**Kick-off: air baffle with a fan seat, for a tower server**

A maker of tower servers needs a baffle that stands over the system board and guides air to the processor's heat sink and, separately, to the memory. It also holds the processor's fan, stocked separately, and three cache battery packs; a fan in the chassis already blows toward the memory. Technicians lift it out to reach the board.

**Targets**
- 50,000 a year, at most €5 each with tooling spread over three years.
- At most 650 g empty; fan and packs add 6 N.
- 130 W into the air at 15 K rise; 10 to 70 °C; UL 94 V-0.
- Fan: 92 × 92 × 38 mm, frame ±0.5, 28 l/s free flow. Its lead stays out of the memory's air.
- Packs: 17 thick, 75 long, 43 mm high.
- Baffle, fan and packs come out upward without tools. Baffle and fan release at 5 to 20 N of finger force.
- With the panel off, a caution against running without the baffle, and its part number, are readable.

**Chassis, mm** (L from its left wall, F forward from its rear wall, Z above the tray)
- Room: L 0–280, F 0–450, panel at Z 123.
- Board top: Z 6. Bare tray for feet: L 20–26, F 0–240; L 116–122, F 325–370; L 221–245, F 0–300.
- Heat sink: L 27–111, F 90–185, top Z 99.
- Memory: L 140–220, F 25–165, top Z 41.
- Catch openings: left wall, 36 wide about F 218, Z 84–92.5; rear wall, 24 wide about L 188, Z 76–86.
- Locating notches: L 22.5–34.5, F 84–92.5, Z 123–130; and a 4 mm slot about F 9, L 246–254, open above Z 105.

**Design reasoning**

## What the air and the hands ask for

130 W at a 15 K rise needs 130 / (1.2 × 1005 × 15) = 7.2 l/s. In thinner air at 70 °C it takes 8.4 l/s. The fan gives 28 l/s in free air, 3.3 times that, but less against the heat sink, so it isn't shown yet that the lane can do without seals.

The dead load is small: 6 N of fan and packs plus 5.5 N of baffle. The spring catches and the technician's hands set the sizes, not the weight.

I work in x to the right, y to the rear and z up from the tray, with L = x + 22.1 and F = 402.8 − y.

## Main choices

| Question | Taken | Alternative | Why it loses |
|---|---|---|---|
| Air path | Two lanes | One duct over the full room, 280 × 117 mm = 328 cm² | 7.2 l/s moves at 0.22 m/s; in a processor lane of about 84 cm² it moves at 0.86 m/s |
| Body | One plastic moulding | Folded steel sheet | Three walls, about 1,020 × 122 mm in all, weigh 590 g at only 0.6 mm, before roof, floor or catches |
| Fan | Slide-in seat with a sprung catch | Four rubber pins in the fan's holes | Four more parts, and the upper pins lie level with a cross member less than 9 mm behind the fan |
| Hold in chassis | One lock, one self-releasing detent | Two locks | Both hands pinch and none is left to lift |

## Left lane: a seat whose wall is the spring

The seat is 92.8 mm wide between guides that bear on the fan's flanges. The guides have no draft, so the play is the same all the way up. Ledges at z = 23 carry the fan, and stops leave 38.8 mm for an upright 38 mm frame.

The right wall of the seat, the cheek, is free at its front and carries the catch:
- A 40° ramp lets the descending fan push the cheek outward.
- The catch's underside is at z = 115.8. That is 0.8 mm above a nominal fan and 0.3 mm above one of 92.5 mm.
- A pad stands 0.4 mm into the fan's place and presses it onto the left guides.
- The catch laps the fan by 4 mm as moulded, and by about 3.6 mm once the pad's 0.4 mm is taken up.

A thumb pushes the catch out by about 4 mm. The cheek bends as a plate, so I carry 11 N as an estimate to be tested.

Two upright channels stiffen the free front of the left wall, which takes the pad's push. Behind the fan, a cross member ties the two walls together. Its front lip runs down the cheek as a brace, just ahead of the long slot for the fan's lead, and keeps bending off the slot's corner. Outside, a bowed hook holds the lead back from the memory lane. The cheek also has a small window, a dimple and two wedges.

The roof's rounded nose and rear lip come down to z = 100, 1 mm above the heat sink's top, to limit the air over the fins. But they stand about 4 mm before and behind it, and the middle wall leaves 13 to 26 mm open beside it, so air can go round the fins.

## Right lane: press the air down, store the packs above

A ramp brings the lane's ceiling down to a floor whose underside is at z = 48, 7 mm above the memory. The space over that floor becomes the battery pocket, which costs no extra room.

Three bays at 28.5 mm pitch take the packs on edge. Each pack has 17.3 mm between two sprung fingers and the next divider, and 75.6 mm between end stops. The finger barbs slope at 45° and reach 0.7 mm into the pack's top edge, so they press it down and sideways. To pass a pack, a finger bends about 2.9 mm over 45 mm: 1.5 × 3 × 2.9 / 45² = 0.6 % strain. Notches in the dividers uncover the top 15.6 mm of the packs for gripping.

## One hand pinches, the other lifts

The lock tab stands outside the left wall. Its square shoulder at z = 92 sits 0.5 mm under the edge of the chassis opening. The pad above is cranked inward, which leaves 14 mm for a finger in front of the chassis wall.

The arm is 2.8 mm thick at its root, 59 mm below the middle of the pad. Clearing the 2.5 mm barb takes 4 mm at the pad:
- Strain: 1.5 × 2.8 × 4 / 59² = 0.5 %.
- Force: 3 × 2,400 × 78 × 4 / 59³ = 11 N, for a rigid root and the root's section of 43 × 2.8 mm all the way up. The arm narrows upward but thickens to 3.6 mm, which adds a little; its bracket gives, which takes some off. The force is therefore to be tested.

The baffle's own wall stops the pinch after about 6 mm.

The rear detent has a 45° shoulder. It holds the rear down and lets go as the baffle is lifted. Fan, packs and baffle leave it 20 − 6 − 5.5 = 8.5 N of the force allowed. Its arm is therefore only 1.6 mm thick, about 24 mm wide at its root and 33.4 mm long up to the barb's tip, which has to yield by 2.5 mm:
- Sideways force: 3 × 2,400 × 8.1 × 2.5 / 33.4³ = 3.9 N, for a rigid root.
- Lift over the 45° shoulder, at a friction of 0.3: 3.9 × 1.3 / 0.7 = 7.2 N.

An arm of 2.6 mm, like the ribs, would push with 17 N, and a loaded baffle would take over 28 N even without friction.

A post at the left rear of the roof and a lug at the right rear corner enter the two locating notches.

## Walls that suit a straight pull

Polished walls need about 0.5° of draft. Drafted one way over 122 mm, a wall loses 2.1 mm of thickness. I therefore part the mould at z = 48, level with the pocket floor, and draft both ways. Free walls are 2.6 mm there and 1.3 mm at the upper rim.

Steel reaches the undersides of the fan catch, the lug and the finger barbs from below. This leaves a window in the floor under each finger. Only the cheek's window, slot and dimple need a slide. Faces where steel slides on steel have 3° or more.

At one minute a shot, 50,000 pieces take 833 hours, so one cavity is enough. The 6 mm gate is under the pocket floor, out of sight.

| Piece | Material | Process | What it asks of the shape |
|---|---|---|---|
| Baffle | PC-ABS V0 | Injection moulding, one cavity, one slide | Draft both ways, covers cored from below, steel access under barbs |
| Caution label | Polyester film, adhesive-backed | Cut on a steel-rule die | Rounded corners, flat seat |
| Part label | Same film | Same | Same |

PC-ABS keeps more stiffness at 70 °C than ABS, which matters for loaded catches, and costs less than plain polycarbonate. Printed labels give the contrast that moulded text lacks. They measure 69 × 61 and 32 × 21 mm and lie on the flat of the roof. The larger reads "CAUTION: Do not run the server without this baffle", in black on yellow with capitals 4 mm high. The smaller carries the part number in black on white, 3 mm high, with room for 12 characters.

## Bought parts and assembly

We buy only resin and label film. There are no screws, inserts or metal springs.

1. Mould the baffle, remove the sprue and dress its stub with a drill.
2. Check the warp.
3. Stick on the caution label, then the part label.
4. At service, push in the fan, lead its cable through the slot and in front of the hook, lower the baffle until it clicks, and plug in the fan.

## Check against the brief

| Target | Verdict |
|---|---|
| €5 at 50,000 a year | Not costed. One moulding, one cavity, one slide and no fasteners help, but resin, machine time, labels and the tool's share over 150,000 pieces have to be added up |
| 650 g | Met: about 560 g |
| Room | Met, with no gap at two places: the arms of the lock tab and the detent touch the chassis walls at L 0 and F 0, and their barbs reach up to 2.5 mm into the openings. The other ends are at L 252 and F 408. The roof is at Z 122, its labels at 122.2; only the post goes higher, in its notch |
| Board, heat sink, memory | Met in height: 1 mm over the board and the heat sink; 5 mm from the memory up to the gate stub. Not shown sideways: of 0.7 mm to the middle wall, the post's play takes 0.5 mm and leaves 0.2 mm for moulding tolerances. The wall must move toward the heat sink |
| 130 W at 15 K | To be worked out from the fan's curve, the heat sink's resistance and the gaps round both, then tested. If the fins get too little air, the middle wall must move closer to them |
| 10 to 70 °C, V-0 | To be tested: catches at 70 °C, and the resin's rating at 1.3 mm |
| Fan and pack sizes | Met: the fan fits at ±0.5 mm, the packs at nominal size. A 91.5 mm fan stands 0.1 mm clear of the pad, so it is held but not pressed |
| Fan lead | Open: the hook reaches 35 mm across the memory lane's mouth, so a lead in front of it can hang in the air that enters. It needs a clip or another path |
| No tools, upward | Met by layout |
| Release at 5 to 20 N | To be tested: with the detent's 7.2 N, a loaded baffle takes 6 + 5.5 + 7.2 = 18.7 N and an empty one 12.7 N. A friction of 0.4 would make the first 20.6 N, and the barb would have to be shorter. A test must show both this force and that the detent's thin arm holds the rear down. Lock and fan catch are each estimated at about 11 N |
| Caution and part number | To be tested: both labels have their place on the roof and the caution has its wording, but the part number is still to come from the server's maker |

Weak spots that stay open:
- About 23 cm² stays open over and under the fan: (17 + 8) × 92 mm. Some air will return to the front.
- The cross member stands behind a 15 mm band near the top of the fan and blocks part of its outlet.
- The stops are drafted, so the fan has more fore-and-aft play at its top and can tilt slightly.
- A sideways push on the fan, estimated at 23 N, can free it from the catch. The server's maker has to name the transport shock; if that pushes harder, the catch needs more lap.
- An empty battery bay leaks through its two floor windows, about 2.5 cm².
- A pack needs a firm pull, estimated at 21 N. Weight and the detent hold the baffle with about 6 + 5.5 + 7.2 = 18.7 N, so the other hand must keep it down meanwhile, unless the fingers are made thinner.

design.py (build123d, millimetres) builds the pieces and their assembly, and ends with product, the parts list, where each made piece names the folder of its shop programs. Its other words: bodies: what moves as one, the first standing still; joins: how the copies of a body hold; order: each copy with the way it comes from, and how far; show: about six seconds of the product at work; part_of: the larger machine; limbs: a latch, tab or flap that bends as part of its piece; carries: the load of its use; yearly: how many are made in a year; spec: the ratings, loads, sizes and flows of such a product; tools: tool points with their payload.

FILE: design.py
"""Air baffle of a tower server: one moulding with a fan seat, two air lanes and a battery pocket, and two labels."""
from math import radians, tan

from build123d import *


# Moulding: free walls are thickest at the parting and thin toward both edges, 2 on average; under a cover they stay even
HEIGHT, PARTING, BOARD_Z = 122, 48, 7
WALL, RIB, PLATE, LAND, INSIDE_R = 2.6, 2.6, 2.4, 1, 1
STOUT = 2.8  # channels, rear stops and the lock tab
DRAFT, SHUT_OFF = 0.5, 3  # degrees: on polished walls; on the side cores and where the mould's halves slide on each other
SPAN, PAST = 300, 9  # how far cutting shapes reach across the piece, and past an edge

# Fan seat, left empty: a bare standard fan of 92 x 92 x 38 slides in from above, and is held by its two flanges
FAN, FAN_DEPTH, FAN_FLANGE, FAN_PLAY = 92, 38, 4, 0.4
SEAT_X, SEAT_REAR, LEDGE_Z = 49, 50, 23
SEAT_LEFT, SEAT_RIGHT = SEAT_X - FAN / 2 - FAN_PLAY, SEAT_X + FAN / 2 + FAN_PLAY
SEAT_FRONT = SEAT_REAR - FAN_DEPTH - 2 * FAN_PLAY
GUIDE_PROUD, STOP, STOP_TOP = 0.4, 9, 108
LEDGE, LEDGE_DROP, GUSSET_Y = 10, 13, (4, 51)
RIGHT_LEDGE, LOW_STOP = 15, 10
CATCH_LAP, CATCH_PRELOAD, CATCH_Z = 4, 0.4, LEDGE_Z + FAN + 2 * FAN_PLAY  # over the fan's front flange
CATCH_TIP = SEAT_LEFT + FAN - CATCH_LAP
CHANNEL_Y, CHANNEL_Z, CHANNEL_OUT, GROOVE = (7, 40.5), 39, 6, 6

# Centre lines of the walls
LEFT_X, CHEEK_X = SEAT_LEFT - GUIDE_PROUD - WALL / 2, SEAT_RIGHT + GUIDE_PROUD + WALL / 2
MIDDLE_X, POCKET_X, PLATE_X, RIGHT_X = 93, 116, 202, 217
LEFT_Y, CHEEK_Y, PLATE_Y, REAR_Y = 2, -4, 105, 394
JOG_Y, SWING_Y, STEP_Y = (75, 87), (202, 238), (220, 237)
JOG_R, SWING_R, STEP_R = 8, 50, 6

# Cheek: the seat's right wall, whose free front is the spring of the fan's catch
CHEEK_TOP, CHEEK_BOTTOM, CHEEK_FOOT_Y, CHEEK_FOOT_R = 120.5, LEDGE_Z - PLATE, 35, 8
FLANGE, FLANGE_Z = 6.5, (28, 106)
WINDOW, SLOT = (25, 97, 12, 7, 1), (68, 52, 14, 74, 3)  # y, z, width, height, corner radius
DIMPLE_AT, DIMPLE_D = (51, 14), 6
BRACE = 15
WEDGE_Y, WEDGE_Z, WEDGE_OUT = (3.5, 16), (44, 65), 13  # their tips are blunt up to the parting
HOOK_Y, HOOK_BOW, HOOK_OUT, HOOK_Z, HOOK_RISE, HOOK_BEAD = 89, 5, 35, (37, 50), 5, 4.2
HOOK_WEB = (9, 5)  # width of the web behind the hook's top edge at its root and its middle

# Covers of the two lanes: front and rear, top, lower edge of the lips, radii at the front and the rear
BRIDGE_Y, BRIDGE_Z, BRIDGE_LIP_Z, BRIDGE_R = (58.5, 86), 111, 96, (1, 4)
ROOF_Y, ROOF_LIP_Z, ROOF_R = (212, 318), 100, (20, 1)
RAMP_Y, RAMP_R, FLOOR_Z = (180, 228), 10, PARTING + RIB
MARK_DEPTH, SEAM_Y, SEAM, BRIDGE_VEE = 0.3, 149, 0.8, (19, 7)
MARKS = [((84, 276), 4), ((4.5, 277), 4), ((95, 293), 8), ((87, 302), 6), ((97, 240), 6)]  # place, diameter

# Pocket: three bays for cache battery packs that stand on edge
PACK, PACK_PLAY = (17, 75, 43), 0.3
BAYS, BAY_PITCH, BAY_Y, DIVIDER_TOP, END_RIB = 3, 28.5, (205, 311), 109, (8, 13)
NOTCHES = [(240, 12), (271, 10), (287, 8)]  # y, width
NOTCH_Z, PACK_STOP = 78, 10
FINGER_Y, FINGER_TOP, FINGER_WIDTH = (268, 298), 102, 8
FINGER_X = BAY_PITCH - RIB / 2 - PACK[0] - PACK_PLAY  # of the face toward the pack, from the divider behind it
FINGER_THICK, FINGER_FLARE = (3, 1.8), 6.5  # at the root and the tip; degrees by which each edge widens downward
FINGER_BARB, FINGER_BARB_Z = 3.2, FLOOR_Z + PACK[2] - 1  # free, it reaches 0.7 into the pack's top edge
GATE_AT, GATE_D, GATE_STUB, DRILL_POINT = (134, 247), 6, 2, 118  # under the floor

# Faces that meet the chassis; their sizes are the server maker's own
POST, POST_HEIGHT = (11, 7), 6
LUG_X, LUG_Z = (219.5, 230), (106, 115)  # a thin fin runs up to its underside
CORNER_NOTCH = (368, 110)  # y, z
FOOT_NOTCH_Y, FOOT_NOTCH = (215, 368), (10, 3)
LEFT_FOOT_Y, STIFFENER = 165, (12, 1.6)
BARB, BARB_RAMP = 2.5, 6
LOCK_Y, LOCK_OUT, LOCK_BARB_Z, LOCK_FOOT, LOCK_FLARE = 185, 23, 92, 20, 8
PAD_OUT, PAD_WIDTH, PAD_Z, KNEE_Z = 9, 24, (100, 114), 96
DETENT_X, DETENT_OUT, DETENT_WIDTH, DETENT_THICK, DETENT_Z = 166, 8.5, 20, 1.6, 84  # thin, so that it lets go at a light lift
LOCK_AT, DETENT_AT = Location((LEFT_X, LOCK_Y, 0), 180), Location((DETENT_X, REAR_Y, 0), 90)

# Degrees of bending until each barb is clear
CHEEK_SWING, LOCK_SWING, DETENT_SWING, FINGER_SWING = 7, 4, 5, 4.5
CHEEK_HINGE_Y = SEAT_REAR + STOUT + LAND

FILM, LABEL_R = 0.2, 1
CAUTION_LABEL, CAUTION_AT = (69, 61), (44, 261.5)
PART_LABEL, PART_AT = (32, 21), (42.5, 304.5)


def lean(height, angle=DRAFT):
    return height * tan(radians(angle))


def centre_line(points, radii):
    with BuildLine() as line:
        FilletPolyline(*points, radius=radii)
    return line.wire()


LEFT_LINE = Wire.make_polygon([(LEFT_X, LEFT_Y), (LEFT_X, REAR_Y)], close=False)
MIDDLE_LINE = centre_line([(CHEEK_X, CHEEK_Y), (CHEEK_X, JOG_Y[0]), (MIDDLE_X, JOG_Y[1]), (MIDDLE_X, SWING_Y[0]),
                           (POCKET_X, SWING_Y[1]), (POCKET_X, REAR_Y)], [JOG_R, JOG_R, SWING_R, SWING_R])
RIGHT_LINE = centre_line([(PLATE_X, PLATE_Y), (PLATE_X, STEP_Y[0]), (RIGHT_X, STEP_Y[1]), (RIGHT_X, REAR_Y)], STEP_R)
CATCH_FRONT = SEAT_FRONT - RIB - lean(CATCH_Z - LEDGE_Z)  # foot of the drafted rib whose top stops the fan in front
LOCK_HALF = PAD_WIDTH / 2 + lean(PAD_Z[1] - PARTING, LOCK_FLARE)
FINGERS = [(POCKET_X + bay * BAY_PITCH + FINGER_X, y) for bay in range(BAYS) for y in FINGER_Y]
FINGER_NAMES = [f"pack finger {k + 1}" for k in range(len(FINGERS))]


def strip(line, thickness=WALL):
    """The plan of a wall along its centre line, with round ends."""
    with BuildSketch() as plan:
        add(Face(line.offset_2d(thickness / 2)))
    return plan.sketch


def patch(x0, x1, y0, y1):
    with BuildSketch() as plan, Locations(((x0 + x1) / 2, (y0 + y1) / 2)):
        Rectangle(abs(x1 - x0), abs(y1 - y0))
    return plan.sketch


def lane(left, right, y0, y1):
    """The plan between the centre lines of two walls, from y0 to y1."""
    ends = [Edge.make_line(left @ end, right @ end) for end in (0, 1)]
    return patch(-SPAN, SPAN, y0, y1) & Face(Wire([*left.edges(), *right.edges(), *ends]))


def rising(plan, bottom, top, draft=DRAFT):
    with BuildPart() as body:
        with BuildSketch(Plane.XY.offset(bottom)):
            add(plan)
        extrude(amount=top - bottom, taper=draft)
    return body.part


def hanging(plan, top, bottom, draft=DRAFT):
    return rising(plan, top, 2 * top - bottom, draft).mirror(Plane.XY.offset(top))


def upright(plan, bottom, top):
    """A wall or rib that is drafted both ways from the parting."""
    return rising(plan, PARTING, top) + hanging(plan, PARTING, bottom)


def along_x(points, start=-SPAN, end=SPAN, plane=Plane.YZ):
    """An outline of (y, z) points, extruded from start to end; a third number rounds that corner."""
    with BuildPart() as body:
        with BuildSketch(plane.offset(start)) as outline:
            Polygon(*(p[:2] for p in points), align=None)
            for u, v, radius in (p for p in points if len(p) == 3):
                fillet(outline.vertices().sort_by_distance((u, v, 0))[0], radius)
        extrude(amount=end - start, dir=plane.z_dir)
    return body.part


def along_y(points, middle, half):
    """An outline of (x, z) points, extruded to both sides of y = middle."""
    return along_x(points, -middle - half, -middle + half, Plane.XZ)


def tapered(points, width, top, flare=SHUT_OFF):
    """An outline of (x, z) points about y = 0: so wide at z = top, and wider toward the parting."""
    foot = width / 2 + lean(top - PARTING, flare)
    return along_y(points, 0, foot + PAST) & along_x([(-foot, PARTING), (foot, PARTING), (width / 2, top), (-width / 2, top)])


def make_left_wall():
    """Two channels stiffen its free front, and a rib outside it runs back to the roof.
    Its front is relieved over the system board, and the rest stands on the board's tray."""
    end = ROOF_Y[1] + lean(HEIGHT - PARTING, SHUT_OFF)
    with BuildPart() as wall:
        add(upright(strip(LEFT_LINE), 0, HEIGHT))
        add(along_x([(-PAST, 0), (-PAST, BOARD_Z), (LEFT_FOOT_Y, BOARD_Z), (LEFT_FOOT_Y + LAND, 0)]), mode=Mode.SUBTRACT)
        add(along_x([(end - LAND, 0), (end, PARTING), (ROOF_Y[1], HEIGHT), (REAR_Y + PAST, HEIGHT), (REAR_Y + PAST, 0)]), mode=Mode.SUBTRACT)
        for y in CHANNEL_Y:
            add(upright(patch(LEFT_X - CHANNEL_OUT, LEFT_X, y - GROOVE / 2 - STOUT, y + GROOVE / 2 + STOUT), CHANNEL_Z, HEIGHT))
        for span in ((CHANNEL_Y[1] + GROOVE / 2 + LAND, LOCK_Y - LOCK_HALF - LAND), (LOCK_Y + LOCK_HALF + LAND, ROOF_Y[1] - PAST)):
            add(hanging(patch(LEFT_X - STIFFENER[0], LEFT_X, *span), PARTING, PARTING - STIFFENER[1]))
    return wall.part


def grooves():
    """The hollows of the two channels."""
    grow = lean(HEIGHT - PARTING)
    return [hanging(patch(LEFT_X - CHANNEL_OUT + STOUT - grow, LEFT_X + WALL, y - GROOVE / 2 - grow, y + GROOVE / 2 + grow),
                    HEIGHT, CHANNEL_Z + PLATE) for y in CHANNEL_Y]


def make_middle_wall():
    """It starts as the cheek, which has a foot, a flange at its front edge and two wedges outside."""
    with BuildPart() as wall:
        add(upright(strip(MIDDLE_LINE), 0, HEIGHT))
        add(upright(patch(CHEEK_X - FLANGE, CHEEK_X, CHEEK_Y - LAND, CHEEK_Y - LAND + RIB), *FLANGE_Z))
        for relief in ([(-PAST, 0), (-PAST, CHEEK_BOTTOM), (CHEEK_FOOT_Y - LAND, CHEEK_BOTTOM, CHEEK_FOOT_R), (CHEEK_FOOT_Y, 0)],
                       [(JOG_Y[0] - 2 * LAND, 0), (JOG_Y[0] - LAND, BOARD_Z), (REAR_Y + PAST, BOARD_Z), (REAR_Y + PAST, 0)],
                       [(-PAST, CHEEK_TOP), (JOG_Y[0], CHEEK_TOP), (JOG_Y[1], HEIGHT), (-PAST, HEIGHT)]):
            add(along_x(relief), mode=Mode.SUBTRACT)
        tip = CHEEK_X + WEDGE_OUT
        for y in WEDGE_Y:
            slope = along_y([(CHEEK_X + LAND, WEDGE_Z[1]), (tip, PARTING), (tip, WEDGE_Z[1])], y, RIB)
            add(upright(patch(CHEEK_X, tip, y - RIB / 2, y + RIB / 2), *WEDGE_Z) - slope)
    return wall.part


def make_right_wall():
    (width, depth), (corner_y, corner_z) = FOOT_NOTCH, CORNER_NOTCH
    with BuildPart() as wall:
        add(upright(strip(RIGHT_LINE), 0, HEIGHT))
        for y in FOOT_NOTCH_Y:
            add(along_x([(y - width / 2 - depth, 0), (y - width / 2, depth), (y + width / 2, depth), (y + width / 2 + depth, 0)]), mode=Mode.SUBTRACT)
        add(along_x([(corner_y, HEIGHT), (corner_y + LAND, corner_z), (REAR_Y + PAST, corner_z), (REAR_Y + PAST, HEIGHT)]), mode=Mode.SUBTRACT)
    return wall.part


def make_rear_wall():
    """It closes the pocket and ends in a lug that lies in a notch of the chassis."""
    with BuildPart() as wall:
        add(rising(patch(POCKET_X, LUG_X[1], REAR_Y - WALL / 2, REAR_Y + WALL / 2), PARTING, HEIGHT))
        add(along_y([(LUG_X[0], HEIGHT), (LUG_X[0] + LAND, LUG_Z[1]), (LUG_X[1], LUG_Z[0] + LAND), (LUG_X[1], HEIGHT)], REAR_Y, WALL), mode=Mode.SUBTRACT)
    return wall.part


def hood(ends, top, lip, radii):
    """Plan, outside and underside of a cover over the left lane, with a lip along its front and its rear."""
    def section(inset, low):
        (front, rear), high = ends, top - inset
        flare = lean(high - low, SHUT_OFF)
        front_r, rear_r = (max(radius - inset, INSIDE_R) for radius in radii)
        return [(front + inset - flare, low), (front + inset, high, front_r), (rear - inset, high, rear_r), (rear - inset + flare, low)]

    return (lane(LEFT_LINE, MIDDLE_LINE, SEAT_REAR, ROOF_Y[1] + PAST), section(0, PARTING),
            [(0, 0), (0, lip), *section(PLATE, lip), (REAR_Y, lip), (REAR_Y, 0)])


def bridge():
    """The cross member that ties the two walls behind the fan."""
    return hood(BRIDGE_Y, BRIDGE_Z, BRIDGE_LIP_Z, BRIDGE_R)


def roof():
    """Its nose and rear lip come down to the top of the heat sink, so that no air passes over the fins."""
    return hood(ROOF_Y, HEIGHT, ROOF_LIP_Z, ROOF_R)


def floor():
    """Plan, outside and underside of the pocket's ramp and floor, which press the air down between the memory modules."""
    front, rear = RAMP_Y
    return (lane(MIDDLE_LINE, RIGHT_LINE, front - PAST, REAR_Y - WALL / 2 + LAND),
            [(front - lean(HEIGHT - PARTING, SHUT_OFF), PARTING), (front, HEIGHT), (front + PLATE, HEIGHT),
             (rear, FLOOR_Z, RAMP_R - PLATE), (REAR_Y, FLOOR_Z), (REAR_Y, PARTING)],
            [(front - PAST, 0), (front - PAST, HEIGHT - LAND), (front - LAND / 10, HEIGHT - LAND), (rear - LAND, PARTING, RAMP_R), (REAR_Y, PARTING), (REAR_Y, 0)])


def cover_block(plan, outside):
    return rising(plan, PARTING, HEIGHT + PAST, draft=0) & along_x(outside)


def make_cover(plan, outside, underside):
    """A block between two walls, cored out from below."""
    clear = plan - strip(MIDDLE_LINE) - strip(RIGHT_LINE) - patch(LEFT_X - WALL, LEFT_X + WALL / 2, 0, REAR_Y)
    with BuildPart() as cover:
        add(cover_block(plan, outside))
        add(rising(clear, PARTING, HEIGHT) & along_x(underside), mode=Mode.SUBTRACT)
    return cover.part


def make_brace():
    """The cross member's front lip runs down the cheek, and takes the cheek's bending off the corner of the long slot."""
    front, flare = BRIDGE_Y[0] - lean(BRIDGE_Z - BRIDGE_LIP_Z, SHUT_OFF), lean(BRIDGE_LIP_Z - PARTING, SHUT_OFF)
    return (along_x([(front - flare, PARTING), (front, BRIDGE_LIP_Z), (front + PLATE, BRIDGE_LIP_Z), (front + PLATE - flare, PARTING)])
            & along_y([(CHEEK_X, PARTING), (CHEEK_X, BRIDGE_LIP_Z), (CHEEK_X - BRACE, BRIDGE_LIP_Z), (SEAT_RIGHT - LAND, PARTING)], 0, SPAN))


def seat_well():
    """The room between the seat's walls from the parting down to the ledges, which is drafted toward the top."""
    front, rear = GUSSET_Y[0] - RIB / 2, BRIDGE_Y[0] - lean(BRIDGE_Z - PARTING, SHUT_OFF)
    flare = lean(PARTING - LEDGE_Z, SHUT_OFF)
    return along_x([(front, LEDGE_Z), (rear - flare, LEDGE_Z), (rear, PARTING), (front - flare, PARTING)], LEFT_X, CHEEK_X)


def make_seat():
    """Guides for the fan's flanges, stops behind and before it, and gusseted ledges under it.
    The guides' narrow faces have no draft, so that the fan has the same play all the way up."""
    front, rear = (SEAT_FRONT + LAND, SEAT_FRONT + FAN_FLANGE), (SEAT_REAR - FAN_FLANGE + LAND, SEAT_REAR + PLATE)
    end, under = SEAT_REAR + STOUT, LEDGE_Z - PLATE
    with BuildPart() as seat:
        for x, span in ((LEFT_X, front), (LEFT_X, rear), (CHEEK_X, rear)):
            add(rising(patch(x, SEAT_X, *span), LEDGE_Z, STOP_TOP))
        add(rising(patch(SEAT_LEFT, SEAT_RIGHT, 0, end), LEDGE_Z, HEIGHT, draft=0), mode=Mode.SUBTRACT)
        add(seat_well() - hanging(patch(LEFT_X + WALL / 2, CHEEK_X - WALL / 2, 0, JOG_Y[0]), PARTING, LEDGE_Z))
        for x, reach in ((LEFT_X, STOP), (CHEEK_X, -STOP)):
            add(rising(patch(x, x + reach, SEAT_REAR, end), LEDGE_Z, STOP_TOP))
        add(rising(patch(LEFT_X, LEFT_X + STOP, SEAT_FRONT - RIB, SEAT_FRONT), LEDGE_Z, LEDGE_Z + LOW_STOP, SHUT_OFF))
        for x, tip, y, span in ((LEFT_X, SEAT_LEFT + LEDGE, GUSSET_Y[0], (GUSSET_Y[0] - RIB / 2, front[1] + LAND)),
                                (LEFT_X, SEAT_LEFT + LEDGE, GUSSET_Y[1], (rear[0] - LAND, end)),
                                (CHEEK_X, SEAT_RIGHT - RIGHT_LEDGE, GUSSET_Y[1], (CATCH_FRONT, end))):
            add(hanging(patch(x, tip, *span), LEDGE_Z, under))
            add(hanging(patch(x, tip, y - RIB / 2, y + RIB / 2), LEDGE_Z, 0)
                & along_y([(x, LEDGE_Z), (tip, LEDGE_Z), (tip, under), (x, LEDGE_Z - LEDGE_DROP)], y, RIB))
    return seat.part


def catch_core():
    """The room under the catch. Its faces toward the cheek and the front lean in, to press and to stop the fan."""
    flare, rear = lean(CATCH_Z, SHUT_OFF), SEAT_FRONT + 2 * FAN_PLAY + FAN_FLANGE
    pad, front = SEAT_LEFT + FAN - CATCH_PRELOAD, SEAT_FRONT
    return (along_y([(CATCH_TIP - flare, 0), (SEAT_RIGHT, 0), (pad, CATCH_Z), (CATCH_TIP, CATCH_Z)], 0, SPAN)
            & along_x([(front - lean(CATCH_Z), 0), (rear + flare, 0), (rear, CATCH_Z), (front, CATCH_Z)]))


def make_catch():
    """A rib that stops the fan in front, a pad that presses it on the left guides, and the barb over it. A thumb pushes the barb out."""
    flare, rear = lean(CATCH_Z - LEDGE_Z, SHUT_OFF), SEAT_FRONT + 2 * FAN_PLAY + FAN_FLANGE
    front, back = CATCH_FRONT, CHEEK_X + LAND / 2
    with BuildPart() as catch:
        add(along_y([(CATCH_TIP - flare, LEDGE_Z), (back, LEDGE_Z), (back, HEIGHT), (SEAT_RIGHT, HEIGHT),
                     (CATCH_TIP, CATCH_Z + LAND / 2), (CATCH_TIP, CATCH_Z)], 0, SPAN))
        add(along_x([(front, LEDGE_Z), (rear + flare, LEDGE_Z), (rear - lean(HEIGHT - CATCH_Z, SHUT_OFF), HEIGHT),
                     (front + lean(HEIGHT - LEDGE_Z), HEIGHT)]), mode=Mode.INTERSECT)
    return catch.part


def make_hook():
    """The bowed arm that keeps the fan's lead back from the right lane's mouth."""
    tip, low = MIDDLE_X + HOOK_OUT, HOOK_Z[0]
    with BuildLine() as bow:
        SagittaArc((MIDDLE_X, HOOK_Y), (tip, HOOK_Y), HOOK_BOW)
    with BuildSketch() as plan:
        add(strip(bow.wire(), PLATE))
        with Locations((tip, HOOK_Y)):
            Circle(HOOK_BEAD / 2)
    with BuildSketch() as web:
        with BuildLine():
            add(bow.line)
            ThreePointArc((tip, HOOK_Y), (tip - HOOK_OUT / 2, HOOK_Y + HOOK_BOW + HOOK_WEB[1]), (MIDDLE_X, HOOK_Y + HOOK_WEB[0]))
            Line((MIDDLE_X, HOOK_Y + HOOK_WEB[0]), (MIDDLE_X, HOOK_Y))
        make_face()
    with BuildPart() as hook:
        add(upright(plan.sketch, *HOOK_Z))
        add(rising(web.sketch, HOOK_Z[1] - PLATE, HOOK_Z[1], draft=0))
        add(along_y([(tip - HOOK_OUT / 2, low), (tip + HOOK_BEAD, low + HOOK_RISE), (tip + HOOK_BEAD, low)], HOOK_Y, PAST), mode=Mode.SUBTRACT)
    return hook.part

def make_dividers():
    """The walls of the battery bays, with end ribs, and notches through which a pack is gripped. Two low ribs stop the packs' ends."""
    front, rear = BAY_Y
    with BuildPart() as dividers:
        for k in range(BAYS + 1):
            x = POCKET_X + k * BAY_PITCH
            with BuildSketch(Plane.XY.offset(PARTING)):
                add(patch(x - RIB / 2, x + END_RIB[1] if k < BAYS else RIGHT_X, rear - RIB / 2, rear + RIB / 2))
                if k > 0:
                    add(patch(x - RIB / 2, x + RIB / 2, front if k < BAYS else STEP_Y[1] + PAST, rear))
                if 0 < k < BAYS:
                    add(patch(x, x + END_RIB[0], front, front + RIB))
            extrude(amount=DIVIDER_TOP - PARTING, taper=DRAFT)
        for y, width in NOTCHES:
            add(along_x([(y - width / 2 + LAND / 2, NOTCH_Z, INSIDE_R), (y + width / 2 - LAND / 2, NOTCH_Z, INSIDE_R),
                         (y + width / 2, DIVIDER_TOP), (y - width / 2, DIVIDER_TOP)]), mode=Mode.SUBTRACT)
        for y in (rear, rear - RIB - PACK[1] - 2 * PACK_PLAY):
            add(rising(lane(MIDDLE_LINE, RIGHT_LINE, y - RIB / 2, y + RIB / 2), PARTING, FLOOR_Z + PACK_STOP))
        add(along_x(floor()[1]), mode=Mode.SUBTRACT)
    return dividers.part


def make_finger():
    """Its barb's underside, at 45 degrees, presses a pack down and against the next divider, and lets go at a firm pull."""
    neck, (root, end) = lean(FINGER_BARB_Z - PARTING), FINGER_THICK
    tip, tip_z = neck + FINGER_BARB, FINGER_BARB_Z + FINGER_BARB
    return tapered([(0, PARTING), (neck, FINGER_BARB_Z), (tip, tip_z), (tip, tip_z + LAND / 2), (0, FINGER_TOP), (-end, FINGER_TOP),
                    (-root, FLOOR_Z, INSIDE_R), (-root - PLATE, FLOOR_Z), (-root - PLATE, PARTING)], FINGER_WIDTH, FINGER_TOP, FINGER_FLARE)


def finger_core():
    """The room under a finger's barb, which leaves a window in the floor."""
    neck, tip_z = lean(FINGER_BARB_Z - PARTING), FINGER_BARB_Z + FINGER_BARB
    return tapered([(0, PARTING), (neck, FINGER_BARB_Z), (neck + FINGER_BARB, tip_z),
                    (neck + FINGER_BARB + lean(tip_z - PARTING, SHUT_OFF), PARTING)], FINGER_WIDTH, FINGER_TOP, FINGER_FLARE)


def lock_face():
    """Root, knee and pad of the lock tab, on its side toward the wall."""
    root = LOCK_OUT - lean(LOCK_BARB_Z - PARTING) - STOUT
    return [(root, PARTING), (root - lean(KNEE_Z - PARTING), KNEE_Z - LAND), (PAD_OUT - PLATE, PAD_Z[0] - LAND)]


def make_lock_tab():
    """A spring arm on a bracket: its ramp rides down the chassis' wall, and its square shoulder snaps into an opening there.
    Its pad is cranked in, which leaves a finger room before that wall, and is pinched toward the baffle's own."""
    (root, _), (low, top) = lock_face()[0], PAD_Z
    thin = lean(top - low)
    with BuildPart() as tab:
        add(tapered([*lock_face(), (PAD_OUT - PLATE + thin, top), (PAD_OUT - thin, top), (PAD_OUT, low + LAND, INSIDE_R),
                     (LOCK_OUT - thin, KNEE_Z + LAND / 2, PLATE), (LOCK_OUT, LOCK_BARB_Z), (LOCK_OUT + BARB, LOCK_BARB_Z),
                     (LOCK_OUT + BARB, LOCK_BARB_Z - LAND), (LOCK_OUT, LOCK_BARB_Z - BARB_RAMP), (root + STOUT, PARTING)], PAD_WIDTH, top, LOCK_FLARE))
        add(hanging(patch(0, root + STOUT, -LOCK_HALF - RIB, LOCK_HALF + RIB), PARTING, PARTING - LOCK_FOOT))
        add(hanging(patch(-LAND, root, -LOCK_HALF, LOCK_HALF), PARTING, 0, -DRAFT), mode=Mode.SUBTRACT)
    return tab.part


def make_detent():
    """A spring arm behind the rear wall. Its shoulder slopes at 45 degrees: it holds the rear down, and lets go as the baffle is lifted."""
    neck, shelf, top = DETENT_OUT + lean(DETENT_Z - PARTING), PARTING + RIB, DETENT_Z + BARB
    return tapered([(0, PARTING), (DETENT_OUT, PARTING, RIB), (neck, DETENT_Z - BARB_RAMP), (neck + BARB, DETENT_Z - LAND), (neck + BARB, DETENT_Z),
                    (neck, top), (neck - DETENT_THICK, top), (DETENT_OUT - DETENT_THICK, shelf, INSIDE_R), (WALL / 2, shelf, INSIDE_R),
                    (LAND, shelf + RIB), (0, shelf + RIB)], DETENT_WIDTH, top)


def pass_cores():
    """The room that the mould needs straight under the fan's catch, the lug and the fingers' barbs."""
    lug = patch(LUG_X[0], LUG_X[1] + PAST, REAR_Y - PAST / 2, REAR_Y + PAST / 2)
    return [catch_core(), rising(lug, PARTING, LUG_Z[0], SHUT_OFF), *(Pos(x, y) * finger_core() for x, y in FINGERS)]


def side_cores():
    """The cheek's window, long slot and dimple, drafted toward +x."""
    with BuildPart() as cores:
        with BuildSketch(Plane.YZ.offset(CHEEK_X - WALL)):
            for y, z, *size in (WINDOW, SLOT):
                with Locations((y, z)):
                    RectangleRounded(*size)
        with BuildSketch(Plane.YZ.offset(CHEEK_X + MARK_DEPTH)), Locations(DIMPLE_AT):
            Circle(DIMPLE_D / 2)
        extrude(amount=WEDGE_OUT + PAST, taper=-SHUT_OFF)
    return cores.part


def vee():
    """A shallow recess in the middle of the cross member's front."""
    top, low = (width / 2 for width in BRIDGE_VEE)
    outline = [(SEAT_X - low, BRIDGE_LIP_Z), (SEAT_X + low, BRIDGE_LIP_Z), (SEAT_X + top, BRIDGE_Z), (SEAT_X - top, BRIDGE_Z)]
    return along_y(outline, BRIDGE_Y[0], WALL) - Pos(Y=MARK_DEPTH) * along_x(bridge()[1])


def make_baffle():
    with BuildPart() as baffle:
        add([make_left_wall(), make_middle_wall(), make_right_wall(), make_rear_wall()])
        add([make_cover(*cover()) for cover in (bridge, roof, floor)])

        # Inside radii where cross member, roof and pocket floor meet the walls
        for z, front, rear in ((BRIDGE_Z - PLATE, BRIDGE_Y[0] + PAST, BRIDGE_Y[1] - PAST), (HEIGHT - PLATE, ROOF_Y[0] + ROOF_R[0], ROOF_Y[1] - PAST),
                               (FLOOR_Z, STEP_Y[1], REAR_Y)):
            face = baffle.faces().filter_by_position(Axis.Z, z - 0.01, z + 0.01).filter_by(Plane.XY).sort_by(SortBy.AREA)[-1]
            fillet(face.edges().filter_by_position(Axis.Y, front, rear), INSIDE_R)

        add([make_brace(), make_seat(), make_catch(), make_hook(), make_dividers(), LOCK_AT * make_lock_tab(), DETENT_AT * make_detent()])
        with Locations(*FINGERS):
            add(make_finger())
        add([*grooves(), side_cores(), *pass_cores()], mode=Mode.SUBTRACT)

        # Corner post that locates the roof in a notch of the chassis
        with BuildSketch(Plane.XY.offset(HEIGHT - LAND)):
            add(patch(LEFT_X, LEFT_X + POST[0], ROOF_Y[1] - PLATE, ROOF_Y[1]))
            add(patch(LEFT_X, LEFT_X + PLATE, ROOF_Y[1] - POST[1], ROOF_Y[1]))
        extrude(amount=POST_HEIGHT + LAND, taper=DRAFT)

        # Shallow marks of the ejectors and date inserts, the vee, and the seam on the middle wall
        with BuildSketch(Plane.XY.offset(HEIGHT)):
            for place, diameter in MARKS:
                with Locations(place):
                    Circle(diameter / 2)
        extrude(amount=-MARK_DEPTH, mode=Mode.SUBTRACT)
        add(vee(), mode=Mode.SUBTRACT)
        side = MIDDLE_X + WALL / 2
        add(along_y([(side, PARTING), (side, HEIGHT), (side - lean(HEIGHT - PARTING) - MARK_DEPTH, HEIGHT)], SEAM_Y, SEAM / 2), mode=Mode.SUBTRACT)

        # Stub of the gate, dressed by a drill's point
        with BuildSketch(Plane.XY.offset(PARTING)), Locations(GATE_AT):
            Circle(GATE_D / 2)
        extrude(amount=-GATE_STUB)
        with Locations((*GATE_AT, PARTING - GATE_STUB)):
            Cone(GATE_D / 2, 0, GATE_D / 2 / tan(radians(DRILL_POINT / 2)), align=(Align.CENTER, Align.CENTER, Align.MIN), mode=Mode.SUBTRACT)
    return baffle.part


def make_label(size):
    with BuildPart() as label:
        with BuildSketch():
            RectangleRounded(*size, LABEL_R)
        extrude(amount=FILM)
    return label.part


def make_caution_label():
    return make_label(CAUTION_LABEL)


def make_part_label():
    return make_label(PART_LABEL)


def limb(name, place, box, root, swing):
    """A spring arm that stands along z at place, and bends toward -x there."""
    corners = [(place * Pos(corner)).position for corner in box]
    return {"name": name, "of": "Baffle-1", "box": [list(map(min, *corners)), list(map(max, *corners))],
            "at": list((place * Pos(root, 0, box[0][2])).position), "axis": list(-place.y_axis.direction), "range": [0, swing]}


if __name__ == "__main__":
    assembly = Compound(children=[
        Location((0, 0, 0)) * make_baffle(),  # Baffle-1
        Location((*CAUTION_AT, HEIGHT)) * make_caution_label(),  # Caution label-1
        Location((*PART_AT, HEIGHT)) * make_part_label(),  # Part label-1
    ])

product = {
    "name": "Server air baffle with fan seat",
    "yearly": 50000,
    "pieces": {
        "Baffle": {"folder": "baffle", "material": "PC-ABS V0", "finish": "#565a42 plastic"},
        "Caution label": {"folder": "caution_label", "material": "PET", "finish": "#f5ee4a plastic"},
        "Part label": {"folder": "part_label", "material": "PET", "finish": "white plastic"},
    },
    "bodies": {"baffle": ["Baffle-1", "Caution label-1", "Part label-1"]},
    "joins": [["Caution label-1", "Baffle-1", "glue"], ["Part label-1", "Baffle-1", "glue"]],
    "limbs": [{"name": "fan latch", "of": "Baffle-1",
               "box": [[SEAT_X, -PAST, -LAND], [PLATE_X, CHEEK_HINGE_Y, HEIGHT + LAND]],
               "at": [CHEEK_X, CHEEK_HINGE_Y, HEIGHT / 2], "axis": [0, 0, 1], "range": [0, CHEEK_SWING]},
              limb("lock tab", LOCK_AT, [(WALL, -PAD_WIDTH, PARTING + LAND), (LOCK_OUT + PAST, PAD_WIDTH, HEIGHT)], LOCK_OUT - STOUT / 2, LOCK_SWING),
              limb("rear detent", DETENT_AT, [(WALL, -DETENT_WIDTH, FLOOR_Z + PLATE), (DETENT_OUT + PAST, DETENT_WIDTH, HEIGHT)], DETENT_OUT - DETENT_THICK / 2, DETENT_SWING),
              *(limb(name, Pos(x, y), [(-2 * WALL, -PAST - LAND, FLOOR_Z + PLATE), (2 * WALL, PAST + LAND, HEIGHT)], -WALL / 2, FINGER_SWING)
                for name, (x, y) in zip(FINGER_NAMES, FINGERS))],
    "order": [{"put": ["Baffle-1"]},
              {"put": ["Caution label-1"], "from": [0, 0, 1], "travel": 20},
              {"put": ["Part label-1"], "from": [0, 0, 1], "travel": 20}],
    "show": [{"move": {name: angle for name in names}, "seconds": 1}
             for names, swing in ((["fan latch"], CHEEK_SWING), (FINGER_NAMES, FINGER_SWING), (["lock tab", "rear detent"], LOCK_SWING))
             for angle in (swing, 0)],
    "part_of": "tower server",
    "carries": [{"on": ["Baffle-1"], "newtons": 6}],  # a fan and three battery packs
    # One hand pinches the lock tab, the other lifts by the pocket's wall, and the rear detent lets go by itself
    "spec": {"mates": [["Baffle-1", "fan 92 seat"]], "grams": 560,
             "swap": {"pull": [0, 0, 1], "grip": "Baffle-1", "release": "lock tab", "tools": False},
             "air": {"in": [0, -1, 0], "watts": 130, "rise": 15}},
}
